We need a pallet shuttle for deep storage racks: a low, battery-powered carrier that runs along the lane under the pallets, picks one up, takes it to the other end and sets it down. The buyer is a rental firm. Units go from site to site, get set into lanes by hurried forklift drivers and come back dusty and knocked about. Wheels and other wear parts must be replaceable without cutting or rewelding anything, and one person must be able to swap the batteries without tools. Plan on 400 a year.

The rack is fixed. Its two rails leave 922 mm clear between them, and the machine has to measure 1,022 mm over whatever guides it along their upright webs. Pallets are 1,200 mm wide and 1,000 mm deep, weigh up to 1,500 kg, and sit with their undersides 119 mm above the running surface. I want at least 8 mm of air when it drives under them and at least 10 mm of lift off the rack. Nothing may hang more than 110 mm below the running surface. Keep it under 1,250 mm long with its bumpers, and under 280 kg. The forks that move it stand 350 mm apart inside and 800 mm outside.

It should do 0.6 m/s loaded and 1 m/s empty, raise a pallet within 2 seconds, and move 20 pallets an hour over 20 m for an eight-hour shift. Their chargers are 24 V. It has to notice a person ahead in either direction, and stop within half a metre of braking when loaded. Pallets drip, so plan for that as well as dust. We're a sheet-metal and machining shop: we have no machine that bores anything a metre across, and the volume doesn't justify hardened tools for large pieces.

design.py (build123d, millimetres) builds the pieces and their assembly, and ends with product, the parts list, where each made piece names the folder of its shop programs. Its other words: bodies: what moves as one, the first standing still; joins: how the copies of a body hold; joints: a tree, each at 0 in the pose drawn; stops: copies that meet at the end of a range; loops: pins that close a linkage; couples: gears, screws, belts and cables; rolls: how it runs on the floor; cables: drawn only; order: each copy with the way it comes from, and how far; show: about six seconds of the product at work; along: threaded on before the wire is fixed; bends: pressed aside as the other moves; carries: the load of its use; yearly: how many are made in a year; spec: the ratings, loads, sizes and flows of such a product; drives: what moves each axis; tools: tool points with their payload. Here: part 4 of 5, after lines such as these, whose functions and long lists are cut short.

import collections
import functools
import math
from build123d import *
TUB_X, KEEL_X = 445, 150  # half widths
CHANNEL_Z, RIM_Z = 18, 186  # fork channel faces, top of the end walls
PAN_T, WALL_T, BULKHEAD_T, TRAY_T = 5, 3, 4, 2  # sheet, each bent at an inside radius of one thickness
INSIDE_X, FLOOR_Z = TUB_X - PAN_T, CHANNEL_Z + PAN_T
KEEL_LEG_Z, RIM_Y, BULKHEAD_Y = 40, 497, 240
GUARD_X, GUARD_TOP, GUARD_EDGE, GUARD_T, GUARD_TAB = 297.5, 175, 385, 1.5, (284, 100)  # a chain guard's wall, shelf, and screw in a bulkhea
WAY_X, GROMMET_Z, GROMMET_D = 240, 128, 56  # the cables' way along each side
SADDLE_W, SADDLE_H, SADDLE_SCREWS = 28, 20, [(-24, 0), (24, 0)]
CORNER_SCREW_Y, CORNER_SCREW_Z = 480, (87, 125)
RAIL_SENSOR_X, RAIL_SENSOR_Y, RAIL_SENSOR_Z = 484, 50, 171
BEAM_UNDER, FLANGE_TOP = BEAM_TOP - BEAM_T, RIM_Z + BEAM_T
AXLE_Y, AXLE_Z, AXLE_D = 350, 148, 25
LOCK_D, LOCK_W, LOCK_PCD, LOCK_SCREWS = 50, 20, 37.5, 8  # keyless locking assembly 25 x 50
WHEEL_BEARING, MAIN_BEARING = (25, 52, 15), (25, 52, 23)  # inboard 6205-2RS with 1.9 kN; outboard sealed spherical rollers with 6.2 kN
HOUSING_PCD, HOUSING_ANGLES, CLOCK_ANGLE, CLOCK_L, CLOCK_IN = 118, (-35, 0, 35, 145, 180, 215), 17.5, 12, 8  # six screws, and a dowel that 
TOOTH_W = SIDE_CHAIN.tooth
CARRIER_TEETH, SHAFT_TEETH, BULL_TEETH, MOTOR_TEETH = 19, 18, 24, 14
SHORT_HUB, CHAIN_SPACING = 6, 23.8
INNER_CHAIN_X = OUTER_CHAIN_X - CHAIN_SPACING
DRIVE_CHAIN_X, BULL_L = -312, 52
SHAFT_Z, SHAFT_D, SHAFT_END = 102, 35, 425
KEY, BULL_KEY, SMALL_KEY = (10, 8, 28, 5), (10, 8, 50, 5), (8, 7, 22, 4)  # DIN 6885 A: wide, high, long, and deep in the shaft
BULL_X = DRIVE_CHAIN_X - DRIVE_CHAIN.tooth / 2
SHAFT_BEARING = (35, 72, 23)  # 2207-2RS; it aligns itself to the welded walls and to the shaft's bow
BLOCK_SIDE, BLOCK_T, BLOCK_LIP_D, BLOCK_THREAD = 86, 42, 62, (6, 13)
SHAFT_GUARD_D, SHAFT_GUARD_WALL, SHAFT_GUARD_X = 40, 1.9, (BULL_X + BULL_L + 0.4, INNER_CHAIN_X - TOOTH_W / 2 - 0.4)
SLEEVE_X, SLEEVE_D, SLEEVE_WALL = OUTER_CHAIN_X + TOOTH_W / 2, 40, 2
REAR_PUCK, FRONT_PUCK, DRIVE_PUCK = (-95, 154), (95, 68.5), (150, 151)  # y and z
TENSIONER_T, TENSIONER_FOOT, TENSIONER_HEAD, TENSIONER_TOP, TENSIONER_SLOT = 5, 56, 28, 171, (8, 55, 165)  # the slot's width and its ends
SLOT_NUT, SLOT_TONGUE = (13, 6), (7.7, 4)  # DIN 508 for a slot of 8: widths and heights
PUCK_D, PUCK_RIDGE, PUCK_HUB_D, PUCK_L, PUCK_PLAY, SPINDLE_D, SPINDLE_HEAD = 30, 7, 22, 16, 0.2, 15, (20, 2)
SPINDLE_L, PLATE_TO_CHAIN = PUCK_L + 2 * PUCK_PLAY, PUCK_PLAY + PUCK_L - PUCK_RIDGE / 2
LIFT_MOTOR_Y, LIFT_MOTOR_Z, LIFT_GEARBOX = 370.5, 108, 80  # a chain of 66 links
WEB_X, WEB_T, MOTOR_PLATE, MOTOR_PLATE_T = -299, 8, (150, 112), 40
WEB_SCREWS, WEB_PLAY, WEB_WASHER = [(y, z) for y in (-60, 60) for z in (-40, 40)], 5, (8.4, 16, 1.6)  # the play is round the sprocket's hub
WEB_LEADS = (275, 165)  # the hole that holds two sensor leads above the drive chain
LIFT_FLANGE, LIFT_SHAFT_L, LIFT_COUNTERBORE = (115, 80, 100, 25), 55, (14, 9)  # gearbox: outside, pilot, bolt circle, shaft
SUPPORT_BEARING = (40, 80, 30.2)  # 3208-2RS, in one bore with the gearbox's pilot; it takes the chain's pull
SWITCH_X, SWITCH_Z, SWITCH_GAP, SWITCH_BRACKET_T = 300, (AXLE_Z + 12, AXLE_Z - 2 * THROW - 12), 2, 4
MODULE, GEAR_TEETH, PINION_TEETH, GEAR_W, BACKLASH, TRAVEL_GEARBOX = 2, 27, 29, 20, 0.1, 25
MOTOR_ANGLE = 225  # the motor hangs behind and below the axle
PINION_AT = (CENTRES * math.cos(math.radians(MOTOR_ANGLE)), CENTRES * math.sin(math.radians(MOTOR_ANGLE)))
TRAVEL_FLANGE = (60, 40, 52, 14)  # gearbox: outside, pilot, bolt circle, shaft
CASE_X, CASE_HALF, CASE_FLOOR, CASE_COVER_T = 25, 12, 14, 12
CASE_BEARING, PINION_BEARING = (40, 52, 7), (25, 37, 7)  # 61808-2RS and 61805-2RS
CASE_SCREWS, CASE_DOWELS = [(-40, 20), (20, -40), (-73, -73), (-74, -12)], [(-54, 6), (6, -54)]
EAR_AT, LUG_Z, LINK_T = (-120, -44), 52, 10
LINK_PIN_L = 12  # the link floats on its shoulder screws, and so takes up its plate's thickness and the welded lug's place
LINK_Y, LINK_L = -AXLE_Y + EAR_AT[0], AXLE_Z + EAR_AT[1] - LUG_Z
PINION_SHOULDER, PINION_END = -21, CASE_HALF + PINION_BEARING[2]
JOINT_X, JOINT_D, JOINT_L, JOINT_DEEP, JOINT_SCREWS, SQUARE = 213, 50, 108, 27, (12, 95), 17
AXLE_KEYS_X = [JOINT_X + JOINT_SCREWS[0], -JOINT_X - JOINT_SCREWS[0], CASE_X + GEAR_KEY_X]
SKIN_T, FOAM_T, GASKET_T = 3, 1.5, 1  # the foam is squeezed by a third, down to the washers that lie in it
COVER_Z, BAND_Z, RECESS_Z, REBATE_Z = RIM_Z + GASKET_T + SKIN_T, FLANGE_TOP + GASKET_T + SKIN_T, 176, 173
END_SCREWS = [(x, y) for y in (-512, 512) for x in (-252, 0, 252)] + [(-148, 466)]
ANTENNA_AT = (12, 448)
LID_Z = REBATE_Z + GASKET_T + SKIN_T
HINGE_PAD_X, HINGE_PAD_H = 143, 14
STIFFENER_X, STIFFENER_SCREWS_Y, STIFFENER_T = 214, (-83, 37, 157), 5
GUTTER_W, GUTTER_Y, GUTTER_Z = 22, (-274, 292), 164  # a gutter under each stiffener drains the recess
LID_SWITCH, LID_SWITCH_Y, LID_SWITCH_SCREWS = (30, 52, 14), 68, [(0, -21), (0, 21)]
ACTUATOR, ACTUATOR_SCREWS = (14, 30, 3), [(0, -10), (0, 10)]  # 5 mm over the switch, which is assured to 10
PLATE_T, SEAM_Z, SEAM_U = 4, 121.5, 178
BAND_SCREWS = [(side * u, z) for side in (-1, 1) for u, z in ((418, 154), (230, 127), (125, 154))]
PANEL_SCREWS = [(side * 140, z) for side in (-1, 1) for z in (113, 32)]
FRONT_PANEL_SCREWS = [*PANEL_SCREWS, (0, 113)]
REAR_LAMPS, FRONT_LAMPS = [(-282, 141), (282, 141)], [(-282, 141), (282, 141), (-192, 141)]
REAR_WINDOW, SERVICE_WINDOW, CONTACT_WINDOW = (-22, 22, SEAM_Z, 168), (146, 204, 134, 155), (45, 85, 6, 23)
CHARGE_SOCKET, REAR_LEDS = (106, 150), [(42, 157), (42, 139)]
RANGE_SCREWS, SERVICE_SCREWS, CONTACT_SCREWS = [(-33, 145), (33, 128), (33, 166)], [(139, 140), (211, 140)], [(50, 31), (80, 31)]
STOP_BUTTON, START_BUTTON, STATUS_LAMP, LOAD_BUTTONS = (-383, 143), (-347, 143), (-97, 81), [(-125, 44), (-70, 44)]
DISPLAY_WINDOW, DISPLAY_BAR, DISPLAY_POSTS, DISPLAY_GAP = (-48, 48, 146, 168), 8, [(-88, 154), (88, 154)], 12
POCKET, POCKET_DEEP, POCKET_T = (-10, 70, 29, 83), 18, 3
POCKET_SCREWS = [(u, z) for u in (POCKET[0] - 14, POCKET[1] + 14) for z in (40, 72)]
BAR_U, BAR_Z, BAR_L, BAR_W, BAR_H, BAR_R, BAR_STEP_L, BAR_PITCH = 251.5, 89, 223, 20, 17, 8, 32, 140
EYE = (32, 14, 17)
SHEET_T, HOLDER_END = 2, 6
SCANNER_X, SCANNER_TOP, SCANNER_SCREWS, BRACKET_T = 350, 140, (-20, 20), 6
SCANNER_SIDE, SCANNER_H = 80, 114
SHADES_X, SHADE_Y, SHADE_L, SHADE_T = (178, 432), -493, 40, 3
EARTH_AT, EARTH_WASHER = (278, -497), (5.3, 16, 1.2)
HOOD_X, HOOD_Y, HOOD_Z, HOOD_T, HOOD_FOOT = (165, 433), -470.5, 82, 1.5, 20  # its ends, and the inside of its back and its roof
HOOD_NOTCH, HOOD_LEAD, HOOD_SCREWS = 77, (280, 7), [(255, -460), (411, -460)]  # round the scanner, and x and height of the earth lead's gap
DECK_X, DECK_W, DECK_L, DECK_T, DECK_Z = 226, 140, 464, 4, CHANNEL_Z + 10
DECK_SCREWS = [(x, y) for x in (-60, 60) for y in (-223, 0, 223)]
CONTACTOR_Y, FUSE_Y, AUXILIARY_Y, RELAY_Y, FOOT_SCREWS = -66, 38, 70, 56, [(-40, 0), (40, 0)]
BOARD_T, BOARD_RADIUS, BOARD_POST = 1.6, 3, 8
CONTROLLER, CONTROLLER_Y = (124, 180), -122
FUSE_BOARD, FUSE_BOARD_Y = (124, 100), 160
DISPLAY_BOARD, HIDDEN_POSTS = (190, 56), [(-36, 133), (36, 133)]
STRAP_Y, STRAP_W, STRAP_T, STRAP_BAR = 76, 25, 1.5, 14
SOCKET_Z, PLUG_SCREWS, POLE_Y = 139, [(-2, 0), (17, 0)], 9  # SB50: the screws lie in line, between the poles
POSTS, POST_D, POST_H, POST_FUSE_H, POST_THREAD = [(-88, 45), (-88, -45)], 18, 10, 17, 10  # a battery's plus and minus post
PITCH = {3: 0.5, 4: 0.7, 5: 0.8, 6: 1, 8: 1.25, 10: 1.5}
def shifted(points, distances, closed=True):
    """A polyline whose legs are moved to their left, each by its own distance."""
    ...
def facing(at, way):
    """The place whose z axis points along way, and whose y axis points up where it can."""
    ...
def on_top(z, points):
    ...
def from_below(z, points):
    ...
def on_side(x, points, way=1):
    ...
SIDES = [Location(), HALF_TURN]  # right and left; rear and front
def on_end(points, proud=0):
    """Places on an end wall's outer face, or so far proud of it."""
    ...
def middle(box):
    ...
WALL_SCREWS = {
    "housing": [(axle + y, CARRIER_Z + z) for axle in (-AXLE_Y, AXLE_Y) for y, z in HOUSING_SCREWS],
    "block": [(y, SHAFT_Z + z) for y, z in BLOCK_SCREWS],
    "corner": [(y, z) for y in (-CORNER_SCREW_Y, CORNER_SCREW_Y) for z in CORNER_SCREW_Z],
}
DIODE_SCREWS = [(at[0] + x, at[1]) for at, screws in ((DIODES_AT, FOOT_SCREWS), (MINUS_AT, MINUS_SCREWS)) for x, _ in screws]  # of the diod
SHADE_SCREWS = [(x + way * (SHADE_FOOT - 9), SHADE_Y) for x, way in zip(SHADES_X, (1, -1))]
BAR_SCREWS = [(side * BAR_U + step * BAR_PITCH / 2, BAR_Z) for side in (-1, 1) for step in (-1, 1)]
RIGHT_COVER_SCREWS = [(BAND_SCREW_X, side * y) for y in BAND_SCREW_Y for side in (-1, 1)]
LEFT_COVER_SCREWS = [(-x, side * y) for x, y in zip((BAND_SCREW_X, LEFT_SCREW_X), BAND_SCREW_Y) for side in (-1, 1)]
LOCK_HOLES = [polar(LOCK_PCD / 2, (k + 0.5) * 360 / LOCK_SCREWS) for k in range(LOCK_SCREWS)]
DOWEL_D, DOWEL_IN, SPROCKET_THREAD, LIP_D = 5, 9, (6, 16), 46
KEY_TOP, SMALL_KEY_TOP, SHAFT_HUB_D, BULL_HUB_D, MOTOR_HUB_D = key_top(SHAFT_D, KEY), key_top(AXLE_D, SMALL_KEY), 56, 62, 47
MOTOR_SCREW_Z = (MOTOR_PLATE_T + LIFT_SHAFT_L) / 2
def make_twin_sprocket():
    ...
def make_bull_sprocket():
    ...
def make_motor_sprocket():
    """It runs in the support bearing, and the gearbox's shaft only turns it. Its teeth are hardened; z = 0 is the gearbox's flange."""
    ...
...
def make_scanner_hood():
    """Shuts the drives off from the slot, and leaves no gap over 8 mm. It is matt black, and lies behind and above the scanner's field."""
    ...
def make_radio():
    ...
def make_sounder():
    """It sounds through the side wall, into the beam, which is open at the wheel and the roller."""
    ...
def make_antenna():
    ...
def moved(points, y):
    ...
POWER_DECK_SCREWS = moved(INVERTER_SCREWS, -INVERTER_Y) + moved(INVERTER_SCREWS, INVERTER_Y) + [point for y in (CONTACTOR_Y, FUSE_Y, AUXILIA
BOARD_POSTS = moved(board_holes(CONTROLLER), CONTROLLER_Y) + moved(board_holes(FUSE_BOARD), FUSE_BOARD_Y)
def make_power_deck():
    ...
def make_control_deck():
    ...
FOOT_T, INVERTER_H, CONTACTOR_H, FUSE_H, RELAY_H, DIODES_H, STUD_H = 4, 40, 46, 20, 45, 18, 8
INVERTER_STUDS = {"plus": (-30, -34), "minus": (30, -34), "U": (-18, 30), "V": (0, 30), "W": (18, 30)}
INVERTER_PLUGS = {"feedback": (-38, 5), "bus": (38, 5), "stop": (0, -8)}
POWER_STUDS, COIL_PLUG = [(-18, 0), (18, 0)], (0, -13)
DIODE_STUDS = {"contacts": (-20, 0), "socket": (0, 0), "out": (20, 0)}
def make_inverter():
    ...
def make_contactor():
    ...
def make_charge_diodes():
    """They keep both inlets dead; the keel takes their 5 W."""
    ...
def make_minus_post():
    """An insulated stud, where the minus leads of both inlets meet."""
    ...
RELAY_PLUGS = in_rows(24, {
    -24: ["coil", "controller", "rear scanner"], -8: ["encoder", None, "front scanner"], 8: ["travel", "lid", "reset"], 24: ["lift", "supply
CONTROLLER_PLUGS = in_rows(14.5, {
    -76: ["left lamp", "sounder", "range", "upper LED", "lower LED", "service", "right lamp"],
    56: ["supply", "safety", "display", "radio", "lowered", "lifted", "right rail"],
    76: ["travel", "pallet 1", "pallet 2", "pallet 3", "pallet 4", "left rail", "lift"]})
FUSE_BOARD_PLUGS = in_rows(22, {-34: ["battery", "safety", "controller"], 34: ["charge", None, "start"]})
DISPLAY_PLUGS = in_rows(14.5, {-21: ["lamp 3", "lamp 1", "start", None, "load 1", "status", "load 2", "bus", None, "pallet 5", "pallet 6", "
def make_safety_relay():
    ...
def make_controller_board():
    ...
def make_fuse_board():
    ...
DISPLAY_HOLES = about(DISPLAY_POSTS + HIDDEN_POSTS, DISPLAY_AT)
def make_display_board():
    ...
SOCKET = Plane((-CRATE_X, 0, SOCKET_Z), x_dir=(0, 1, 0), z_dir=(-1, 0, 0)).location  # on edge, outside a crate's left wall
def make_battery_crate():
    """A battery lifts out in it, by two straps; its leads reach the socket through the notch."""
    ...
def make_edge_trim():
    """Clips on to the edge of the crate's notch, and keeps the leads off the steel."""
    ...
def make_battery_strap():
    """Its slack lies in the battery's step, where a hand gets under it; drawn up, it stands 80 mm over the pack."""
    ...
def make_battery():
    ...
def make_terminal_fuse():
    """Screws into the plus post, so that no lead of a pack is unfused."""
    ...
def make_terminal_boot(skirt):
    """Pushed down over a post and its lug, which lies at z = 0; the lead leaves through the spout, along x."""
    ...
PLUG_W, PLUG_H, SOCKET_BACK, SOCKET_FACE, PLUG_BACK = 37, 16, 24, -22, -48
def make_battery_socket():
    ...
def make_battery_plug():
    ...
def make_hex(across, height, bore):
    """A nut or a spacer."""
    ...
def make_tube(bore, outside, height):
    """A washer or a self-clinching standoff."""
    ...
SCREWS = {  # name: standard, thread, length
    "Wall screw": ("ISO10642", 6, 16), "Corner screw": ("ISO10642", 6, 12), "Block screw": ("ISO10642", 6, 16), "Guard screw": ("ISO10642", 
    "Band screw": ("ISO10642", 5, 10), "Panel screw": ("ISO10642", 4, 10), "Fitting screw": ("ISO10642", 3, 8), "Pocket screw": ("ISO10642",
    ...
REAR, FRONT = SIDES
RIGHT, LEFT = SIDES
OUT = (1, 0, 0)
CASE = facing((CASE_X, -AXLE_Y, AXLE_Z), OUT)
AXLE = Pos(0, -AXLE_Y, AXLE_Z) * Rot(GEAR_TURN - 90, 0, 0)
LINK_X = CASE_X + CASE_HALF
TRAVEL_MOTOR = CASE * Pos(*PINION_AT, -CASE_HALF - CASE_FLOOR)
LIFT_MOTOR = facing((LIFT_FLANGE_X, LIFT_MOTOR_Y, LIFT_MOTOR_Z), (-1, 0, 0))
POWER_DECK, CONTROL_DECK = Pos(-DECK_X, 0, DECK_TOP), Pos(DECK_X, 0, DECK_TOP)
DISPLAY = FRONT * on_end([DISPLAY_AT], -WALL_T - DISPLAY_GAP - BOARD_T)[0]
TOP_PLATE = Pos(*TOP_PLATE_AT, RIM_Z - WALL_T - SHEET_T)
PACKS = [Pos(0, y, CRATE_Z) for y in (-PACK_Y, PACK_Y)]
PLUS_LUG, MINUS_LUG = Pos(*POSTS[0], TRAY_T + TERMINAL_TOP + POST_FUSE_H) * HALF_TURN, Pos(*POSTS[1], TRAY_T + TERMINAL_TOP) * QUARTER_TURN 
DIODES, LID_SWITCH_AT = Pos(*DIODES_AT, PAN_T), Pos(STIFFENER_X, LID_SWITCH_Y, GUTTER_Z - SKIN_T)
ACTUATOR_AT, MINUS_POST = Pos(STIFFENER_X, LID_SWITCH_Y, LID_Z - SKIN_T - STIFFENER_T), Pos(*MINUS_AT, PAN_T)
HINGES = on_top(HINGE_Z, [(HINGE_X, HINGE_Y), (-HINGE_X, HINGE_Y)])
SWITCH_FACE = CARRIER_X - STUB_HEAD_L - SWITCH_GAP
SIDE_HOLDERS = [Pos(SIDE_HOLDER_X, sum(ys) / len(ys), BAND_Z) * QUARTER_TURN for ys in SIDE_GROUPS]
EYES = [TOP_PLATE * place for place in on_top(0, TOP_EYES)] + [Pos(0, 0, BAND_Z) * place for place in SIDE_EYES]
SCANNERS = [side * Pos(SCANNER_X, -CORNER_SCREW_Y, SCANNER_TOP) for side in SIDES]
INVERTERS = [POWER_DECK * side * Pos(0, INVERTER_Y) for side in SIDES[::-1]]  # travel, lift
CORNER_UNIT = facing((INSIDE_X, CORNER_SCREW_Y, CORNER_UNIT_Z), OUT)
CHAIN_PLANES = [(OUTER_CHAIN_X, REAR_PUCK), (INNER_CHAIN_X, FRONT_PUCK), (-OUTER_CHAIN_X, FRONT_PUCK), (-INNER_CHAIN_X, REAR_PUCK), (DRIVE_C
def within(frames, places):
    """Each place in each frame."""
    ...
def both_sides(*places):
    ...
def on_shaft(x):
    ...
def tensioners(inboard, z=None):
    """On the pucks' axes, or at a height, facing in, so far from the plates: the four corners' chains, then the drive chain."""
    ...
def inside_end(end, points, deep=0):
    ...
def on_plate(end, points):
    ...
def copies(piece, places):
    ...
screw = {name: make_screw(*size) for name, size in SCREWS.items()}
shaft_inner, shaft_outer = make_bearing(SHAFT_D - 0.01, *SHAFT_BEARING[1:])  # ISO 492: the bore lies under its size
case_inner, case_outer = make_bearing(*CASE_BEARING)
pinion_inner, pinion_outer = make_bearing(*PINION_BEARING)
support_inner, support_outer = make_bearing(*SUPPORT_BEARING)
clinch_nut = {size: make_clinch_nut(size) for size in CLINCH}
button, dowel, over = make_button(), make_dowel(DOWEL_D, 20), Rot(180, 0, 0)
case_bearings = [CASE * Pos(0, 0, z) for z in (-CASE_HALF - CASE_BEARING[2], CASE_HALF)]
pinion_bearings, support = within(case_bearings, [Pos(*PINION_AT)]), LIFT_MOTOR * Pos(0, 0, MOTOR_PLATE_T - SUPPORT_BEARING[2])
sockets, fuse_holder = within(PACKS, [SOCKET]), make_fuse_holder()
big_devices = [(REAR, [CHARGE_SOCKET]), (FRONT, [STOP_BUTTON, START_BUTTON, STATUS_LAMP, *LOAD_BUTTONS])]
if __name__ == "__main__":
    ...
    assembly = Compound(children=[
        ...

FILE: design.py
        on_shaft(SHAFT_GUARD_X[0]) * make_shaft_guard(),  # Shaft guard-1
        *copies(make_twin_sprocket(), both_sides(on_shaft(INNER_CHAIN_X - TOOTH_W / 2))),  # Twin sprocket
        on_shaft(BULL_X) * make_bull_sprocket(),  # Bull sprocket-1
        LIFT_MOTOR * make_motor_sprocket(),  # Motor sprocket-1
        support * support_inner,  # Support bearing inner-1
        support * support_outer,  # Support bearing outer-1
        *copies(screw["Set screw"], [*on_top(SHAFT_Z + KEY_TOP + 8, [(x, 0) for _, x in SHAFT_KEYS]), LIFT_MOTOR * facing((SMALL_KEY_TOP + 8, 0, MOTOR_SCREW_Z), OUT)]),  # Set screw
        *copies(make_shaft_sleeve(), both_sides(on_shaft(SLEEVE_X))),  # Shaft sleeve
        *copies(make_bearing_block(), both_sides(on_shaft(INSIDE_X - BLOCK_T))),  # Bearing block
        *copies(shaft_inner, both_sides(on_shaft(INSIDE_X - BLOCK_T))),  # Shaft bearing inner
        *copies(shaft_outer, both_sides(on_shaft(INSIDE_X - BLOCK_T))),  # Shaft bearing outer
        *copies(screw["Block screw"], both_sides(*on_side(TUB_X, WALL_SCREWS["block"]))),  # Block screw
        *copies(make_side_chain(), [facing((x, 0, 0), OUT) for x, puck in CHAIN_PLANES if puck == REAR_PUCK]),  # Side chain
        *copies(make_front_side_chain(), [facing((x, 0, 0), OUT) for x, puck in CHAIN_PLANES if puck == FRONT_PUCK]),  # Front side chain
        facing((DRIVE_CHAIN_X, 0, 0), OUT) * make_drive_chain(),  # Drive chain-1
        *copies(make_tensioner_plate(), tensioners(0, z=0)),  # Tensioner plate
        *copies(make_tensioner_slider(), tensioners(-TENSIONER_T)),  # Tensioner slider
        *copies(make_tensioner_spindle(), tensioners(0)),  # Tensioner spindle
        *copies(make_tensioner_puck(), tensioners(PUCK_PLAY)),  # Tensioner puck
        *copies(screw["Puck screw"], tensioners(SPINDLE_L + SPINDLE_HEAD[1])),  # Puck screw
        LIFT_MOTOR * make_motor_plate(),  # Motor plate-1
        LIFT_MOTOR * make_lift_gearmotor(),  # Lift gearmotor-1
        LIFT_MOTOR * Rot(0, 0, -90) * make_lift_output(),  # Lift output-1
        *copies(screw["Lift flange screw"], within([LIFT_MOTOR], on_top(MOTOR_PLATE_T - LIFT_COUNTERBORE[1], flange_screws(LIFT_FLANGE)))),  # Lift flange screw
        *copies(make_tube(*WEB_WASHER), within([LIFT_MOTOR], from_below(0, WEB_SCREWS))),  # Web washer
        *copies(screw["Web screw"], within([LIFT_MOTOR], from_below(-WEB_WASHER[2], WEB_SCREWS))),  # Web screw

        *copies(make_barrel_sensor(SWITCH_L), on_side(SWITCH_FACE, [(AXLE_Y, z) for z in SWITCH_Z])),  # Lift switch
        *copies(make_barrel_sensor(RAIL_SENSOR_L), both_sides(facing((RAIL_SENSOR_X, -RAIL_SENSOR_Y, RAIL_SENSOR_Z), OUT))),  # Rail sensor
        *copies(make_hex(18, 6, 12), [*(facing((x, AXLE_Y, z), OUT) for x in (SWITCH_X - SWITCH_BRACKET_T - 6, SWITCH_X) for z in SWITCH_Z),
                                      *both_sides(*(facing((x, -RAIL_SENSOR_Y, RAIL_SENSOR_Z), OUT) for x in (INSIDE_X - 6, TUB_X)))]),  # Sensor nut
        # Travel drive
        CASE * make_gear_case(),  # Gear case-1
        CASE * Pos(0, 0, CASE_HALF) * make_case_cover(),  # Case cover-1
        *copies(case_inner, case_bearings),  # Case bearing inner
        *copies(case_outer, case_bearings),  # Case bearing outer
        *copies(pinion_inner, pinion_bearings),  # Pinion bearing inner
        *copies(pinion_outer, pinion_bearings),  # Pinion bearing outer
        CASE * Rot(0, 0, GEAR_TURN) * make_axle_gear(),  # Axle gear-1
        AXLE * Pos(AXLE_KEYS_X[2], 0, SMALL_KEY_TOP + 6) * screw["Gear screw"],  # Gear screw-1
        CASE * Pos(*PINION_AT) * Rot(0, 0, PINION_TURN) * make_pinion(),  # Pinion-1
        CASE * Pos(*PINION_AT, PINION_END) * make_tube(5.3, 20, 1.5),  # Pinion washer-1
        CASE * Pos(*PINION_AT, PINION_END + 1.5) * screw["Pinion screw"],  # Pinion screw-1
        TRAVEL_MOTOR * make_travel_gearmotor(),  # Travel gearmotor-1
        TRAVEL_MOTOR * Rot(0, 0, PINION_TURN - 90) * make_travel_output(),  # Travel output-1
        *copies(screw["Travel flange screw"], within([CASE], on_top(-CASE_HALF - COUNTERBORE[1], TRAVEL_SCREWS))),  # Travel flange screw
        *copies(dowel, within([CASE], on_top(CASE_HALF - DOWEL_IN, CASE_DOWELS))),  # Case dowel
        *copies(screw["Case screw"], within([CASE], on_top(CASE_HALF + CASE_COVER_T, CASE_SCREWS))),  # Case screw
        CASE * Pos(*FILLER_AT, CASE_HALF + CASE_COVER_T) * screw["Filler screw"],  # Filler screw-1
        facing((LINK_X + (LINK_PIN_L - LINK_T) / 2, LINK_Y, LUG_Z), OUT) * make_torque_link(),  # Torque link-1
        *copies(make_shoulder_screw(), on_side(LINK_X, [(LINK_Y, LUG_Z), (LINK_Y, LUG_Z + LINK_L)])),  # Shoulder screw
        # Cover and lid
        Location() * make_cover(),  # Cover-1
        Location() * make_lid(),  # Lid-1
        Pos(0, 0, RIM_Z) * make_rear_gasket(),  # Rear gasket-1
        Pos(0, 0, RIM_Z) * make_front_gasket(),  # Front gasket-1
        Pos(0, 0, FLANGE_TOP) * make_right_gasket(),  # Right gasket-1
        Pos(0, 0, FLANGE_TOP) * make_left_gasket(),  # Left gasket-1
        Pos(0, 0, REBATE_Z) * make_lid_seal(),  # Lid seal-1
        *copies(screw["Cover screw"], on_top(COVER_Z, END_SCREWS) + on_top(BAND_Z, RIGHT_COVER_SCREWS + LEFT_COVER_SCREWS[2:])),  # Cover screw
        *copies(make_tube(*STOP_WASHER), on_top(RIM_Z, END_SCREWS) + on_top(FLANGE_TOP, RIGHT_COVER_SCREWS + LEFT_COVER_SCREWS)),  # Stop washer
        *copies(make_lid_catch(), on_top(GUTTER_Z, CATCHES)),  # Lid catch
        *copies(screw["Catch screw"], from_below(GUTTER_Z - SKIN_T, CATCHES)),  # Catch screw
        LID_SWITCH_AT * make_lid_switch(),  # Lid switch-1
        *copies(screw["Switch screw"], on_top(GUTTER_Z, SWITCH_SCREWS)),  # Switch screw
        *copies(make_hinge_base(), HINGES),  # Hinge base
        *copies(make_hinge_leaf(), HINGES),  # Hinge leaf
        *copies(screw["Hinge screw"], from_below(REBATE_Z - SKIN_T, HINGE_SCREWS) + on_top(LID_Z + HINGE_PAD_H, HINGE_SCREWS)),  # Hinge screw
        *copies(make_lid_stiffener(), on_top(LID_Z - SKIN_T, [(STIFFENER_X, 0), (-STIFFENER_X, 0)])),  # Lid stiffener
        *copies(screw["Stiffener screw"], on_top(LID_Z, STIFFENER_SCREWS)),  # Stiffener screw
        ACTUATOR_AT * make_lid_actuator(),  # Lid actuator-1
        *copies(screw["Actuator screw"], within([ACTUATOR_AT], from_below(-ACTUATOR[2], ACTUATOR_SCREWS))),  # Actuator screw
        # End plates
        REAR * make_rear_band(),  # Rear band-1
        FRONT * make_front_band(),  # Front band-1
        REAR * make_rear_panel(),  # Rear panel-1
        FRONT * make_front_panel(),  # Front panel-1
        *copies(screw["Band screw"], on_plate(REAR, BAND_SCREWS) + on_plate(FRONT, BAND_SCREWS)),  # Band screw
        *copies(screw["Panel screw"], on_plate(REAR, PANEL_SCREWS) + on_plate(FRONT, FRONT_PANEL_SCREWS)),  # Panel screw
        REAR * on_end([middle(REAR_WINDOW)])[0] * make_rear_pane(),  # Rear pane-1
        FRONT * on_end([middle(DISPLAY_WINDOW)])[0] * make_front_pane(),  # Front pane-1
        inside_end(REAR, [RANGE_AT])[0] * make_range_sensor(),  # Range sensor-1
        inside_end(REAR, [middle(SERVICE_WINDOW)])[0] * make_service_socket(),  # Service socket-1
        inside_end(REAR, [middle(CONTACT_WINDOW)])[0] * make_charge_contacts(),  # Charge contacts-1
        inside_end(FRONT, [middle(POCKET)])[0] * make_pocket(),  # Pocket-1
        *copies(screw["Fitting screw"], on_end(RANGE_SCREWS + SERVICE_SCREWS + CONTACT_SCREWS) + within([FRONT], on_end(HIDDEN_POSTS))),  # Fitting screw
        *copies(screw["Pocket screw"], within([FRONT], on_end(POCKET_SCREWS))),  # Pocket screw
        *copies(make_front_bar(), [FRONT * place * turn for place, turn in zip(on_end([(BAR_U, BAR_Z), (-BAR_U, BAR_Z)]), SIDES)]),  # Front bar
        *copies(screw["Bar screw"], within(inside_end(FRONT, BAR_SCREWS), [over])),  # Bar screw
        on_plate(REAR, [CHARGE_SOCKET])[0] * make_charge_socket(),  # Charge socket-1
        on_plate(FRONT, [STOP_BUTTON])[0] * make_stop_button(),  # Stop button-1
        on_plate(FRONT, [START_BUTTON])[0] * button,  # Start button-1
        on_plate(FRONT, [STATUS_LAMP])[0] * button,  # Status lamp-1
        *copies(button, on_plate(FRONT, LOAD_BUTTONS)),  # Load button
        *copies(make_ring_nut(22), [place for end, points in big_devices for place in inside_end(end, points, 5)]),  # Button nut
        *copies(make_lamp(), on_plate(REAR, REAR_LAMPS) + on_plate(FRONT, FRONT_LAMPS)),  # Lamp
        *copies(make_ring_nut(14), inside_end(REAR, REAR_LAMPS, 5) + inside_end(FRONT, FRONT_LAMPS, 5)),  # Lamp nut
        *copies(make_led(), on_plate(REAR, REAR_LEDS)),  # Panel LED
        DISPLAY * make_display_board(),  # Display board-1
        *copies(make_hex(5.5, DISPLAY_GAP, 3), inside_end(FRONT, DISPLAY_POSTS + HIDDEN_POSTS, DISPLAY_GAP)),  # Display post
        *copies(screw["Post screw"], on_plate(FRONT, DISPLAY_POSTS)),  # Post screw
        # Sensors
        TOP_PLATE * make_top_plate(),  # Top plate-1
        TOP_PLATE * make_top_holder(),  # Top holder-1
        *copies(screw["Top sensor screw"], within([TOP_PLATE], on_top(SHEET_T + WALL_T, TOP_SCREWS))),  # Top sensor screw
        Pos(0, 0, BAND_Z) * make_sensor_strip(),  # Sensor strip-1
        SIDE_HOLDERS[0] * make_front_holder(),  # Front holder-1
        *copies(make_middle_holder(), SIDE_HOLDERS[1:]),  # Middle holder
        *copies(clinch_nut[3], within([TOP_PLATE], from_below(-SHEET_T, TOP_SCREWS)) + from_below(BAND_Z - SHEET_T, SIDE_SCREWS)),  # Holder nut
        *copies(screw["Side sensor screw"], on_top(BAND_Z + SHEET_T, SIDE_SCREWS)),  # Side sensor screw
        *copies(screw["Sensor strip screw"], on_top(BAND_Z + SHEET_T, LEFT_COVER_SCREWS[:2])),  # Sensor strip screw
        *copies(make_eye(), EYES),  # Pallet sensor
        *copies(make_eye_lens(), EYES),  # Pallet sensor lens
        *copies(make_scanner_bracket(), both_sides(Pos(0, -CORNER_SCREW_Y))),  # Scanner bracket
        *copies(make_scanner(), SCANNERS),  # Scanner
        *copies(screw["Scanner screw"], within(SCANNERS, on_top(BRACKET_T, [(x, 0) for x in SCANNER_SCREWS]))),  # Scanner screw
        *copies(make_scanner_shade(), both_sides(*(Pos(x, SHADE_Y, FLOOR_Z) * turn for x, turn in zip(SHADES_X, SIDES[::-1])))),  # Scanner shade
        *copies(screw["Shade screw"], both_sides(*on_top(FLOOR_Z + SHADE_T, SHADE_SCREWS))),  # Shade screw
        *copies(make_scanner_hood(), SIDES),  # Scanner hood
        *copies(screw["Hood screw"], both_sides(*on_top(FLOOR_Z + HOOD_T, HOOD_SCREWS))),  # Hood screw
        *copies(make_tube(*EARTH_WASHER), both_sides(Pos(*EARTH_AT, FLOOR_Z))),  # Earth washer
        *copies(screw["Earth screw"], both_sides(Pos(*EARTH_AT, FLOOR_Z + EARTH_WASHER[2]))),  # Earth screw
        RIGHT * CORNER_UNIT * make_radio(),  # Radio receiver-1
        LEFT * CORNER_UNIT * make_sounder(),  # Sounder-1
        Pos(*ANTENNA_AT, COVER_Z - SKIN_T) * make_antenna(),  # Antenna-1
        Pos(*ANTENNA_AT, COVER_Z) * screw["Antenna screw"],  # Antenna screw-1
        # Electrics
        POWER_DECK * Pos(0, 0, -DECK_T) * make_power_deck(),  # Power deck-1
        CONTROL_DECK * Pos(0, 0, -DECK_T) * make_control_deck(),  # Control deck-1
        *copies(screw["Deck screw"], within([POWER_DECK, CONTROL_DECK], on_top(0, DECK_SCREWS))),  # Deck screw
        *copies(make_inverter(), INVERTERS),  # Inverter
        POWER_DECK * Pos(0, CONTACTOR_Y) * make_contactor(),  # Contactor-1
        POWER_DECK * Pos(0, FUSE_Y) * fuse_holder,  # Main fuse-1
        POWER_DECK * Pos(0, AUXILIARY_Y) * fuse_holder,  # Auxiliary fuse-1
        DIODES * make_charge_diodes(),  # Charge diodes-1
        MINUS_POST * make_minus_post(),  # Minus post-1
        *copies(screw["Diode screw"], on_top(PAN_T + FOOT_T, DIODE_SCREWS)),  # Diode screw
        CONTROL_DECK * Pos(0, RELAY_Y) * make_safety_relay(),  # Safety relay-1
        *copies(screw["Foot screw"], within([POWER_DECK], on_top(FOOT_T, POWER_DECK_SCREWS)) + within([CONTROL_DECK], on_top(FOOT_T, moved(FOOT_SCREWS, RELAY_Y)))),  # Foot screw
        *copies(make_tube(3, 4.2, DECK_T + BOARD_POST), within([CONTROL_DECK], on_top(-DECK_T, BOARD_POSTS))),  # Board standoff
        CONTROL_DECK * Pos(0, CONTROLLER_Y, BOARD_POST) * make_controller_board(),  # Controller board-1
        CONTROL_DECK * Pos(0, FUSE_BOARD_Y, BOARD_POST) * make_fuse_board(),  # Fuse board-1
        *copies(screw["Board screw"], within([CONTROL_DECK], on_top(BOARD_POST + BOARD_T, BOARD_POSTS)) + within([DISPLAY], from_below(0, DISPLAY_HOLES))),  # Board screw
        *copies(make_battery_crate(), PACKS),  # Battery crate
        *copies(clinch_nut[3], within(sockets, from_below(-TRAY_T, PLUG_SCREWS))),  # Crate nut
        *copies(make_battery_strap(), within(PACKS, [Pos(0, -STRAP_Y), Pos(0, STRAP_Y)])),  # Battery strap
        *copies(make_battery(), within(PACKS, [Pos(0, 0, TRAY_T)])),  # Battery
        *copies(make_terminal_fuse(), within(PACKS, [PLUS_LUG * Pos(0, 0, -POST_FUSE_H)])),  # Terminal fuse
        *copies(screw["Terminal screw"], within(PACKS, [PLUS_LUG, MINUS_LUG])),  # Terminal screw
        *copies(make_terminal_boot(POST_H + POST_FUSE_H), within(PACKS, [PLUS_LUG])),  # Plus boot
        *copies(make_terminal_boot(POST_H), within(PACKS, [MINUS_LUG])),  # Minus boot
        *copies(make_edge_trim(), PACKS),  # Edge trim
        *copies(make_battery_socket(), sockets),  # Battery socket
        *copies(make_battery_plug(), sockets),  # Battery plug
        *copies(screw["Socket screw"], within(sockets, on_top(PLUG_H, PLUG_SCREWS))),  # Socket screw
    ])


# ======================================================================== cables

LANE, CORRIDOR_Z, TRUNK_Y, FAN_Y = 6.5, 54, 225, 425  # bundles are four cables wide
RED_PVC, BLACK_PVC, GREY_PVC, ORANGE_PVC, YELLOW_PVC = "#c0281e plastic", "black rubber", "grey plastic", "#e07818 plastic", "#e2c419 plastic"


def spot(frame, *point):
    return (frame * Pos(*point)).position


def cable(d, finish, *corners, moving=0):
    """A cable from corner to corner, bent at 3.5 diameters; its last corners may move with the gear case."""
    points = [Vector(corner) for corner in corners]
    ways = [(b - a).normalized() for a, b in zip(points, points[1:])]
    bodies = ["body"] * (len(points) - moving) + ["gear case"] * moving
    reach = [0, *(3.5 * d * math.tan(math.radians(a.get_angle(b)) / 2) for a, b in zip(ways, ways[1:])), 0]
    through = []
    for k, way in enumerate(ways):
        room = min(1, 0.98 * (points[k + 1] - points[k]).length / (reach[k] + reach[k + 1]))
        for body, point in ((bodies[k], points[k] + way * reach[k] * room), (bodies[k + 1], points[k + 1] - way * reach[k + 1] * room)):
            through.append([body, [round(value, 2) for value in point], [round(value, 3) for value in way]])
    return {"d": d, "finish": finish, "through": through}


def lane(k):
    return (k % 4 - 1.5) * LANE, (k // 4 - 1) * LANE


def trunk(side, end, k, legs=4):
    """From a side bay through its grommet, down to the floor and under the saddle; k is the lane."""
    across, up = lane(k)
    floor = FLOOR_Z + SADDLE_H / 2 + (SWITCH_BRACKET_T if side == end == 1 else 0)
    line = shifted([(TRUNK_Y, GROMMET_Z), (BULKHEAD_Y + 26, GROMMET_Z), (AXLE_Y - 55, floor), (FAN_Y, floor)], [up] * 3, closed=False)
    return [(side * WAY_X + across, end * y, z) for y, z in line[:legs]]


def lengthwise(k, y):
    """A point of the right trunk's lane over the decks."""
    return WAY_X + lane(k)[0], y, GROMMET_Z + lane(k)[1]


def corridor(k, start, end):
    """Across the keel, under the lift shaft and between the battery trays."""
    return [(x, lane(k)[0], CORRIDOR_Z + lane(k)[1]) for x in (start, end)]


def rising(frame, at, z, height):
    """Out of a socket, straight up to a height."""
    foot = spot(frame, *at, z)
    return [foot, (foot.X, foot.Y, height)]


def from_controller(name, height=100):
    return rising(CONTROL_DECK * Pos(0, CONTROLLER_Y), CONTROLLER_PLUGS[name], BOARD_POST + BOARD_T, height)


def from_fuse_board(name, height=100):
    return rising(CONTROL_DECK * Pos(0, FUSE_BOARD_Y), FUSE_BOARD_PLUGS[name], BOARD_POST + BOARD_T, height)


def from_relay(name, height=108):
    return rising(CONTROL_DECK * Pos(0, RELAY_Y), RELAY_PLUGS[name], RELAY_H + STUD_H, height)


def from_display(name, lead=30):
    return [spot(DISPLAY, *DISPLAY_PLUGS[name], -back) for back in (0, lead)]


def across_keel(name, k, end):
    """From the controller's front row into the left bay."""
    start = from_controller(name, 76)
    return [*start, *corridor(k, start[0].X, end)]


def relay_to_left(name, k, x, end):
    """From the safety relay down beside it, and into the left bay."""
    start = from_relay(name, 104)
    return [*start, (x, start[0].Y, 104), (x, max(start[0].Y - 30, 34), CORRIDOR_Z + lane(k)[1]), *corridor(k, x, end)]


def behind(end, at, deep, lead=22):
    """Into the back of what sits in an end wall."""
    return [spot(on_plate(end, [at])[0], 0, 0, -back) for back in (deep + lead, deep)]


def terminal(frame, at, height):
    """Where a lug lies on its stud."""
    return spot(frame, *at, height + STUD_H - 3)


def inverter(k, name):
    return terminal(INVERTERS[k], {**INVERTER_STUDS, **INVERTER_PLUGS}[name], INVERTER_H)


def pole(pack, sign, *xs):
    """Along a battery connector's pole; plus is the upper one."""
    return [spot(PACKS[pack] * SOCKET, x, -sign * POLE_Y, PLUG_H / 2) for x in xs]


def battery_lead(pack, sign):
    """Out of its boot and through the crate's notch; the minus lead goes round the plus post."""
    lug, (turn, back) = PACKS[pack] * (PLUS_LUG if sign > 0 else MINUS_LUG), pole(pack, sign, SOCKET_BACK + 21, SOCKET_BACK)
    way = [spot(lug, 24, 0, 3)] if sign > 0 else [spot(lug, 30, 0, 3), (POSTS[0][0] - 22, turn.Y, turn.Z)]
    return cable(6, RED_PVC if sign > 0 else BLACK_PVC, spot(lug, 4, 0, 3), *way, turn, back)


def motor_leads(k, motor, gearbox):
    """Three phases, and the cable of brake and encoder; they come round from below, in a loop that takes the stroke."""
    end = (-1, 1)[k]
    for name, lane_k, d, socket, spread in (("U", 1, 5, 0, 5), ("V", 2, 5, 0, 0), ("W", 3, 5, 0, -5), ("feedback", 0, 6, 1, 0)):
        start, way = inverter(k, name), trunk(-1, end, ((5 if socket else 3 - lane_k), lane_k)[k])
        plug = [spot(motor, -SOCKET_REACH - lead, 0, -gearbox - MOTOR_L + MOTOR_SOCKETS[socket] - end * spread) for lead in ((54, 44 - LANE * lane_k)[k], 0)]
        turn = [] if k == 0 else [(way[-1][0] + 100, plug[0].Y, 48)]
        yield cable(d, BLACK_PVC if socket else ORANGE_PVC, start, *[above(start, 108)] * socket, (way[0][0], end * (TRUNK_Y - 22), way[0][2]), *way[1:3], (way[3][0], end * (AXLE_Y + 40), way[3][2]), *turn,
                    (plug[0].X, plug[0].Y, 48), *plug, moving=0 if k else 2)


def encoder_lead():
    """From the safety relay to the travel motor's safety encoder, in the same loop."""
    way, plug = trunk(-1, -1, 9), [spot(TRAVEL_MOTOR, -SOCKET_REACH - lead, 0, ENCODER_SOCKET - TRAVEL_GEARBOX_L - MOTOR_L) for lead in (54, 0)]
    return cable(5, YELLOW_PVC, *relay_to_left("encoder", 13, 178, -180), (-180, -36, 70), (-180, -66, 116), (way[0][0], -120, way[0][2]), *way[1:3], (way[3][0], -AXLE_Y - 40, way[3][2]),
                 (plug[0].X, plug[0].Y, 48), *plug, moving=2)


def to_left_rear(name, k):
    """From the controller's rear row across the keel and under the left saddle, outboard of the travel motor's swinging leads."""
    across, way = corridor(16 + k, 168 + 5 * k, -187 - 5 * k), trunk(-1, -1, 8 - 4 * k)
    (right, _, z), (left, _, _) = across
    return [*from_controller(name, z), (right, -170, z), *across, (left, -34, z + 3), (left, -66, 120), (way[0][0], -112, way[0][2]), *way[1:]]


def under_eye(k, drop):
    return [spot(EYES[k], EYE_LEAD, 0, -EYE[2] - down) for down in (drop, 0)]


def beside_eye(k, lead):
    return [spot(EYES[k], EYE_LEAD, -EYE[1] / 2 - out, 4 - EYE[2]) for out in (lead, 0)]

def over_guard(side):
    """Up a chain guard's wall and over its shelf, to a rail sensor."""
    end = RAIL_SENSOR_X - RAIL_SENSOR_L
    return [(side * x, -side * RAIL_SENSOR_Y, z) for x, z in ((GUARD_X - 7, 130), (GUARD_X - 7, GUARD_TOP + 4), (GUARD_EDGE + 4, GUARD_TOP + 4), (end - 14, RAIL_SENSOR_Z), (end, RAIL_SENSOR_Z))]


def diode(name, height):
    return [terminal(DIODES, DIODE_STUDS[name], DIODES_H), spot(DIODES, *DIODE_STUDS[name], height)]


def charge_lead(k):
    """From the fuse board's charge terminal, along the inner edge of the right bay."""
    height = GROMMET_Z + LANE
    return [CHARGE[k], above(CHARGE[k], height), *((166 + 5 * k, y, height) for y in (150, -150))]


def minus_post(x, y):
    """From the post's stud, up and a little aside."""
    return [terminal(MINUS_POST, (0, 0), DIODES_H), spot(MINUS_POST, x, y, 50)]


def beside_scanner(k):
    return [spot(SCANNERS[k], -SCANNER_SIDE / 2 - lead, 10, -25) for lead in (28, 0)]


FUSE_OUT, FUSE_IN = (terminal(POWER_DECK * Pos(0, FUSE_Y), at, FUSE_H) for at in POWER_STUDS[::-1])
AUXILIARY_IN, AUXILIARY_OUT = (terminal(POWER_DECK * Pos(0, AUXILIARY_Y), at, FUSE_H) for at in POWER_STUDS[::-1])
CONTACTOR_OUT, CONTACTOR_IN, COIL = (terminal(POWER_DECK * Pos(0, CONTACTOR_Y), at, CONTACTOR_H) for at in (*POWER_STUDS, COIL_PLUG))
AUXILIARY, CHARGE = ([from_fuse_board(name)[0] + Vector(x, 0, 6) for x in (-2.5, 2.5)] for name in ("battery", "charge"))  # plus and minus
OVER_SHAFT = SHAFT_Z + SHAFT_GUARD_D / 2 + 18  # the heavy leads cross 15 mm above the shaft's guard


def above(point, z):
    return point.X, point.Y, z


POWER_CABLES = [
    *(battery_lead(pack, sign) for pack in range(2) for sign in (1, -1)),
    cable(6, RED_PVC, *pole(0, 1, PLUG_BACK, PLUG_BACK - 24), (-190, -207, 152), (-190, -90, 152), (-150, -20, OVER_SHAFT + 4), *pole(1, -1, PLUG_BACK - 45, PLUG_BACK)),
    cable(6, RED_PVC, *pole(1, 1, PLUG_BACK, PLUG_BACK - 49), above(FUSE_IN, 152), FUSE_IN),
    cable(6, RED_PVC, FUSE_OUT, above(FUSE_OUT, OVER_SHAFT), above(CONTACTOR_IN, OVER_SHAFT), CONTACTOR_IN),
    cable(6, RED_PVC, CONTACTOR_OUT, (-244, -100, 90), inverter(0, "plus")),
    cable(6, RED_PVC, CONTACTOR_OUT, (-248, -66, OVER_SHAFT + 8), (-258, 70, OVER_SHAFT + 8), inverter(1, "plus")),
    cable(6, BLACK_PVC, *pole(0, -1, PLUG_BACK, PLUG_BACK - 24), (-192, -207, 125), (-200, -150, 118), above(inverter(0, "minus"), 112), inverter(0, "minus")),
    cable(6, BLACK_PVC, inverter(0, "minus"), (-268, -85, OVER_SHAFT + 14), (-268, 50, OVER_SHAFT + 14), above(inverter(1, "minus"), 120), inverter(1, "minus")),
    cable(4.3, RED_PVC, FUSE_OUT, (-232, 48, 68), AUXILIARY_IN),
    cable(3.6, RED_PVC, AUXILIARY_OUT, (-226, 70, 74), (-174, 70, 74), (-174, 40, CORRIDOR_Z), *corridor(7, -174, 172), (172, 108, CORRIDOR_Z), (AUXILIARY[0].X, 108, 48), AUXILIARY[0]),
    cable(3.6, BLACK_PVC, inverter(1, "minus"), (-168, 85, 80), (-168, 40, CORRIDOR_Z + LANE), *corridor(11, -168, 167), (167, 108, CORRIDOR_Z + LANE), (AUXILIARY[1].X, 108, 55), AUXILIARY[1]),
    *motor_leads(0, TRAVEL_MOTOR, TRAVEL_GEARBOX_L),
    *motor_leads(1, LIFT_MOTOR, LIFT_GEARBOX_L),
    cable(3.6, RED_PVC, *charge_lead(0), *trunk(1, -1, 8), (170, -440, 60), *diode("out", 50)[::-1]),
    cable(3.6, BLACK_PVC, *charge_lead(1), *trunk(1, -1, 9, 3), (WAY_X + lane(9)[0], -375, 40), (205, -395, 66), *minus_post(22, 0)[::-1]),
    cable(3.6, RED_PVC, *diode("socket", 100), *behind(REAR, (CHARGE_SOCKET[0] - 4, CHARGE_SOCKET[1]), BUTTON_DEEP, 45)),
    cable(3.6, BLACK_PVC, *minus_post(4, -14), *behind(REAR, (CHARGE_SOCKET[0] + 4, CHARGE_SOCKET[1]), BUTTON_DEEP, 45)),
    cable(3.6, RED_PVC, *diode("contacts", 55), (60, -475, 58), *behind(REAR, (55, 24), PLATE_T + WALL_T + 14, 25)),
    cable(3.6, BLACK_PVC, *minus_post(-18, -8), (75, -430, 60), (75, -475, 58), *behind(REAR, (75, 24), PLATE_T + WALL_T + 14, 25)),
    cable(5, RED_PVC, *from_fuse_board("controller", 92), (280, 95, 92), (280, 45, OVER_SHAFT), (200, -30, OVER_SHAFT), *from_controller("supply", 112)[::-1]),
    cable(4, RED_PVC, *from_fuse_board("safety", 104), *from_relay("supply", 104)[::-1]),
    cable(3, BLACK_PVC, *from_fuse_board("start", 121.5), *trunk(1, 1, 3), (310, 450, 80), *behind(FRONT, (START_BUTTON[0], START_BUTTON[1] - 4), BUTTON_DEEP, 26)),
]
STOP_CABLES = [
    cable(5, YELLOW_PVC, *from_relay("stop", 121.5), *trunk(1, 1, 2), (330, 450, 80), *behind(FRONT, STOP_BUTTON, STOP_DEEP, 26)),
    cable(3, YELLOW_PVC, *from_relay("reset", 100), (260, 84, 100), (260, 125, 100), (237, 195, 112), *trunk(1, 1, 1), (290, 460, 100),
          *behind(FRONT, (START_BUTTON[0], START_BUTTON[1] + 4), BUTTON_DEEP, 36)),
    encoder_lead(),
    cable(6.4, YELLOW_PVC, *from_relay("rear scanner", 134.5), lengthwise(11, -20), *trunk(1, -1, 11)[1:], *beside_scanner(0)),
    cable(6.4, YELLOW_PVC, *from_relay("front scanner", 128), lengthwise(4, 150), *trunk(1, 1, 4)[1:], (160, 445, 50), (40, 445, 50),
          (20, 484, 40), (-110, 484, 40), (-140, 470, 115), *beside_scanner(1)[1:]),
    cable(4, YELLOW_PVC, *from_relay("lid", 112), *(spot(LID_SWITCH_AT, 0, 0, -LID_SWITCH[2] - lead) for lead in (14, 0))),
    cable(4, YELLOW_PVC, *relay_to_left("coil", 1, 171, -172), (-172, -40, CORRIDOR_Z - LANE), (-172, COIL.Y, 104), above(COIL, 104), COIL),
    cable(5, YELLOW_PVC, *relay_to_left("travel", 5, 165, -164), (-164, -60, CORRIDOR_Z), (-166, -144, 104), above(inverter(0, "stop"), 104), inverter(0, "stop")),
    cable(5, YELLOW_PVC, *relay_to_left("lift", 9, 160, -161), (-161, 60, CORRIDOR_Z + LANE), (-166, 144, 108), above(inverter(1, "stop"), 108), inverter(1, "stop")),
    cable(4, YELLOW_PVC, *from_relay("controller", OVER_SHAFT - 6), *from_controller("safety", OVER_SHAFT - 6)[::-1]),
]
SIGNAL_CABLES = [
    cable(4, GREY_PVC, *across_keel("travel", 0, -285), (-285, -95, 60), (-285, -157, 98), inverter(0, "bus")),
    cable(4, GREY_PVC, *across_keel("lift", 3, -166), (-166, 95, 48), (-166, 157, 92), inverter(1, "bus")),
    cable(3.5, BLACK_PVC, *across_keel("pallet 1", 4, -291), (-291, -102, 70), *beside_eye(4, 31)),
    cable(3.5, BLACK_PVC, *across_keel("pallet 2", 8, -279), (-283, -60, 64), (-291, -60, 130), *beside_eye(5, 31)),
    *(cable(3.5, BLACK_PVC, *across_keel(f"pallet {k + 1}", lane_k, x), (x, 70, CORRIDOR_Z + lane(lane_k)[1]), (x, 130, 120), *trunk(-1, 1, k + 6, 1), (-WAY_X + lane(k + 6)[0], WEB_LEADS[0] + aside, 140),
            *((x, WEB_LEADS[0] + aside, WEB_LEADS[1]) for x in (WEB_X + 22, WEB_X - 6)), *beside_eye(k, 10))
      for k, lane_k, x, aside in ((2, 6, -279, -2), (3, 10, -284, 2))),
    cable(4, BLACK_PVC, *across_keel("left rail", 2, -290.5), (-290.5, RAIL_SENSOR_Y + 14, CORRIDOR_Z), *over_guard(-1)),
    cable(4, BLACK_PVC, *from_controller("right rail", 90), *over_guard(1)),
    *(cable(4, BLACK_PVC, *from_controller(name, 141), lengthwise(k, 0), *trunk(1, 1, k, 2), *((SWITCH_FACE - SWITCH_L - lead, AXLE_Y, z) for lead in (32, 0)))
      for name, k, z in zip(("lowered", "lifted"), (14, 15), SWITCH_Z)),
    cable(5, GREY_PVC, *from_controller("radio", 147), lengthwise(7, 70), *trunk(1, 1, 7)[1:], (300, 455, 60), *(spot(CORNER_UNIT, -15, -20, -28 - lead) for lead in (40, 0))),
    cable(3, BLACK_PVC, *((*ANTENNA_AT, COVER_Z - SKIN_T - 12 - lead) for lead in (0, 25)), (300, 455, 120), *(spot(CORNER_UNIT, -20, 5, -28 - lead) for lead in (40, 0))),
    cable(5, GREY_PVC, *from_controller("display", 147), lengthwise(5, 70), *trunk(1, 1, 5)[1:], (150, 440, 90), *from_display("bus", 50)[::-1]),
    *(cable(3, BLACK_PVC, *from_display(name, lead), *behind(FRONT, at, deep, back)) for name, at, deep, lead, back in (
        ("start", START_BUTTON, BUTTON_DEEP, 34, 16), ("lamp 1", FRONT_LAMPS[0], LAMP_DEEP, 24, 18), ("lamp 3", FRONT_LAMPS[2], LAMP_DEEP, 16, 12), ("lamp 2", FRONT_LAMPS[1], LAMP_DEEP, 16, 12),
        ("status", STATUS_LAMP, BUTTON_DEEP, 42, 18), ("load 1", LOAD_BUTTONS[0], BUTTON_DEEP, 56, 22), ("load 2", LOAD_BUTTONS[1], BUTTON_DEEP, 46, 18))),
    *(cable(3.5, BLACK_PVC, *from_display(f"pallet {k + 5}", lead), *under_eye(k, drop)) for k, lead, drop in ((0, 36, 22), (1, 24, 28))),
    *(cable(d, BLACK_PVC, *from_controller(name, GROMMET_Z + lane(k)[1]), *trunk(1, -1, k), *way, *behind(REAR, at, deep)) for name, k, d, way, at, deep in (
        ("right lamp", 3, 3, [], REAR_LAMPS[1], LAMP_DEEP),
        ("range", 5, 4, [(60, -470, 120)], (15, 155), PLATE_T + WALL_T + RANGE_DEEP), ("upper LED", 1, 3, [], REAR_LEDS[0], 14), ("lower LED", 2, 3, [], REAR_LEDS[1], 14),
        ("service", 6, 4, [], middle(SERVICE_WINDOW), PLATE_T + WALL_T + 22))),
    cable(3, BLACK_PVC, *to_left_rear("left lamp", 0), *behind(REAR, REAR_LAMPS[0], LAMP_DEEP)),
    cable(3, BLACK_PVC, *to_left_rear("sounder", 1), *(spot(LEFT * CORNER_UNIT, 15, -8, -32 - lead) for lead in (40, 0))),
]
EARTH_LEAD = [*((SCANNER_X - SCANNER_SIDE / 2 - lead, 28 - CORNER_SCREW_Y, SCANNER_TOP - 40) for lead in (0, 14)), (SCANNER_X - SCANNER_SIDE / 2 - 14, 28 - CORNER_SCREW_Y, FLOOR_Z + 3),
              (EARTH_AT[0] + 2, EARTH_AT[1] + 5, FLOOR_Z + 3)]  # down behind the scanner's field, and along the floor
CABLES = POWER_CABLES + STOP_CABLES + SIGNAL_CABLES + [cable(3, "#8fb52a plastic", *(spot(end, *point) for point in EARTH_LEAD)) for end in SIDES]

# ======================================================================== product

ORANGE, BLACK, BLACK_PLASTIC, ZINC = "#ee4a1c paint", "#2e2f31 paint", "#2c2d30 plastic", "zinc steel"
STEEL, S355, C45, ALUMINIUM, SHEET_ALUMINIUM = "mild steel S235", "structural steel S355", "steel C45", "aluminium 6061-T6", "aluminium 5052-H32"
MADE = {
    (STEEL, ORANGE): ["Keel", "Rear wall", "Front wall", "Bulkhead", "Battery tray", "Link lug", "Tensioner plate", "Block cradle", "Drain tube"],
    # A loaded wheel bends the side wall to 150 MPa. The sheet is the cold-forming grade S355MC, which folds at one thickness
    (S355, ORANGE): ["Side pan", "Motor web"],
    (S355, BLACK): ["Right beam", "Left beam"],
    (STEEL, BLACK): ["Scraper tab", "Roller shelf", "Battery crate", "Scanner hood"],
    (STEEL, "#3d3d3c paint"): ["Friction strip", "Sensor strip"],  # the friction strips' coat carries grit
    (STEEL, ZINC): ["Rear band", "Front band", "Rear panel", "Front panel", "Pocket", "Top plate", "Scanner bracket", "Scanner shade", "Switch bracket", "Chain guard", "Retainer", "Lid stiffener",
                    "Top holder", "Front holder", "Middle holder"],
    (STEEL, "steel"): ["Needle spacer", "Inner spacer", "Outer spacer", "Shaft sleeve", "Axle sleeve"],
    ("cast steel", BLACK): ["Leading cap", "Trailing cap"],
    (S355, "blackened steel"): ["Housing"],
    ("free-cutting steel 11SMnPb30", ZINC): ["Roller pin", "Roller spacer", "Tensioner spindle"],
    (C45, ZINC): ["Guide roller", "Wheel hub"],
    (C45, "steel"): ["Stub axle", "Short sprocket", "Long sprocket", "Motor sprocket"],
    ("hardened shaft steel", "steel"): ["Drive axle", "Drive stub", "Lift shaft"],
    ("case-hardening steel 16MnCr5", "steel"): ["Carrier", "Axle gear", "Pinion"],
    (ALUMINIUM, "aluminium"): ["Gear case", "Case cover", "Bearing block", "Motor plate"],
    (ALUMINIUM, BLACK): ["Front bar"],
    (SHEET_ALUMINIUM, "aluminium"): ["Power deck", "Control deck"],
    ("TPU", "#cdcda6 plastic"): ["Wheel tread"],
    ("rubber", "#b3a678 rubber"): ["Scraper"],
    ("acetal (POM)", "white plastic"): ["Tensioner puck", "Torque link", "Thrust washer"],
    ("PVC", "grey plastic"): ["Shaft guard"],
    ("ABS", BLACK_PLASTIC): ["Cover", "Lid"],
    ("acrylic", "#4a1018 plastic"): ["Rear pane", "Front pane"],
    ("foam", "black rubber"): ["Rear gasket", "Front gasket", "Right gasket", "Left gasket", "Lid seal"],
    ("FR4", "green plastic"): ["Controller board", "Fuse board", "Display board"],
}


def tapped(points, d, top, bottom, pitch=None):
    return [{"male": False, "d": d, "pitch": pitch or PITCH[d], "from": [x, y, top], "to": [x, y, bottom]} for x, y in points]


def threaded(d, pitch, top, bottom):
    return [{"male": True, "d": d, "pitch": pitch, "from": [0, 0, top], "to": [0, 0, bottom]}]


def set_screw_thread(hub_d, length, key_top):
    return [{"male": False, "d": 6, "pitch": 1, "from": [0, hub_d / 2, length / 2], "to": [0, key_top, length / 2]}]


def unit(name, finish, grams=None, threads=None, material=None):
    return {key: value for key, value in (("bought", name), ("finish", finish), ("grams", grams), ("threads", threads), ("material", material)) if value}


AXIS = [(0, 0)]
MOTOR = "24 V 230 W AC motor at 3000 rpm, 5000 rpm at most, incremental encoder and spring-applied brake"
LIFT_UNIT, TRAVEL_UNIT = f"planetary gearmotor {LIFT_GEARBOX}:1, frame 115 for 260 N m, {MOTOR} of 4 N m", f"planetary gearmotor {TRAVEL_GEARBOX}:1, {MOTOR} of 2 N m, and a safety encoder"
PALLET_SENSOR, HINGE, CONNECTOR = "photoelectric sensor 24 V 0.7 W, red light", "cranked leaf hinge 40 mm with stop", "battery connector 50 A, two poles, keyed"
SCREW_FINISHES = {
    ORANGE: ["Wall", "Corner", "Guard"],
    "blackened steel": ["Beam", "Stiffener"],
    ZINC: ["Cover", "Cap", "Strip", "Band", "Panel", "Post", "Lock", "Block", "Hinge", "Antenna", "Scraper", "Top sensor", "Side sensor", "Sensor strip"],
}
BOUGHT = {
    **{name: {"bought": f"{standard} M{d}x{length}"} for name, (standard, d, length) in SCREWS.items()},
    **{f"{name} screw": unit("{} M{}x{}".format(*SCREWS[f"{name} screw"]), finish) for finish, names in SCREW_FINISHES.items() for name in names},
    "Deck standoff": {"bought": "STANDOFF M5x10"},
    "Board standoff": {"bought": "STANDOFF M3x12"},
    **{f"{name} nut": {"bought": f"CLINCH M{size}"} for name, size in (("Rim", 5), ("Band", 5), ("Guard", 5), ("Panel", 4), ("Holder", 3), ("Crate", 3))},
    "Stop washer": {"bought": "ISO7089 M5"},
    "Circlip": {**unit("circlip 32 x 1.2 for a bore, DIN 472", "blackened steel", material="spring steel"), "flexible": True},
    "Sprocket dowel": {"bought": "ISO2338 5x20"},
    "Case dowel": {"bought": "ISO2338 5x20"},
    "Housing dowel": {"bought": f"ISO2338 {DOWEL_D}x{CLOCK_L}"},
    "Stub clip": unit("retaining clip 19 for a shaft, DIN 6799", "blackened steel", material="spring steel"),
    "Web washer": {"bought": "ISO7089 M8"},
    "Tensioner slider": unit("T-slot nut M6 for a slot of 8, DIN 508", "blackened steel", threads=tapped(AXIS, 6, SLOT_TONGUE[1], -SLOT_NUT[1]), material="steel"),
    "Sensor nut": {"bought": "ISO4035 M12x1"},
    "Earth washer": unit("contact washer 5.3 x 16 x 1.2", ZINC, material="steel"),
    "Pinion washer": unit("shaft end washer 5.3 x 20 x 1.5", ZINC, material="steel"),
    "Shoulder screw": unit(f"shoulder screw 10 x {LINK_PIN_L}, M8, ISO 7379", "blackened steel", threads=threaded(8, 1.25, 0, -13), material="steel"),
    **{name: unit("parallel key {} x {} x {}, DIN 6885 A".format(*key), "steel", material="steel") for name, key in (("Key", KEY), ("Bull key", BULL_KEY), ("Axle key", SMALL_KEY))},
    "Universal joint": unit("universal joint DIN 808, 50 x 108, bore 25 with keyway and square 17", "blackened steel", threads=[
        thread for z, floor in zip(JOINT_SCREWS, (SMALL_KEY_TOP, SQUARE / 2)) for thread in set_screw_thread(JOINT_D, 2 * z, floor)], material="steel"),
    "Display post": unit("hexagon spacer M3 x 12", "brass", threads=tapped(AXIS, 3, DISPLAY_GAP, 0), material="brass"),
    **{f"Wheel bearing {half}": {"bought": "BEARING 6205"} for half in ("inner", "outer")},  # the inner rings are set on the axles with a removable retaining compound
    **{f"Roller bearing {half}": {"bought": "BEARING 6201"} for half in ("inner", "outer")},
    **{f"{name} bearing {half}": unit(kind + ", {} x {} x {}".format(*sizes), "steel", material="steel") for half in ("inner", "outer") for name, kind, sizes in (
        ("Main", "sealed spherical roller bearing BS2-2205-2RS", MAIN_BEARING), ("Shaft", "sealed self-aligning ball bearing 2207-2RS", SHAFT_BEARING),
        ("Support", "sealed double-row angular ball bearing 3208-2RS", SUPPORT_BEARING), ("Case", "sealed ball bearing 61808-2RS", CASE_BEARING),
        ("Pinion", "sealed ball bearing 61805-2RS", PINION_BEARING))},
    "Needle bearing": unit("needle roller bearing NK 80/25, 80 x 95 x 25", "steel", 300, material="steel"),
    "Shaft seal": unit("radial shaft seal 85 x 95 x 7, NBR", "black rubber", 20, material="rubber NBR"),
    "Locking assembly": unit("keyless locking assembly 25 x 50, a clamp ring", "blackened steel", threads=tapped(LOCK_HOLES, 6, LOCK_W, 0), material="steel"),  # the screws draw two cones together
    "Twin sprocket": unit("sprocket 08B for two single chains, 18 teeth, bore 35, keyway under a tooth gap", "blackened steel", threads=set_screw_thread(SHAFT_HUB_D, CHAIN_SPACING + TOOTH_W, KEY_TOP), material="steel"),
    "Bull sprocket": unit(f"sprocket 10B-1, {BULL_TEETH} hardened teeth, bore 35", "blackened steel", threads=set_screw_thread(BULL_HUB_D, BULL_L, KEY_TOP), material="steel"),
    **{name: unit("roller chain 08B-1, 74 links", "steel", 650, material="steel") for name in ("Side chain", "Front side chain")},
    "Drive chain": unit("roller chain 10B-1, 66 links", "steel", 990, material="steel"),
    "Lift gearmotor": unit(LIFT_UNIT, "#3a3f46 paint", 12000, tapped(flange_screws(LIFT_FLANGE), 8, 0, -18), "aluminium"),
    "Lift output": unit(LIFT_UNIT, "steel", material="steel"),
    "Travel gearmotor": unit(TRAVEL_UNIT, "#3a3f46 paint", 4700, tapped(flange_screws(TRAVEL_FLANGE, MOTOR_ANGLE + 45), 5, 0, -12), "aluminium"),
    "Travel output": unit(TRAVEL_UNIT, "steel", threads=tapped(AXIS, 5, 35, 21), material="steel"),
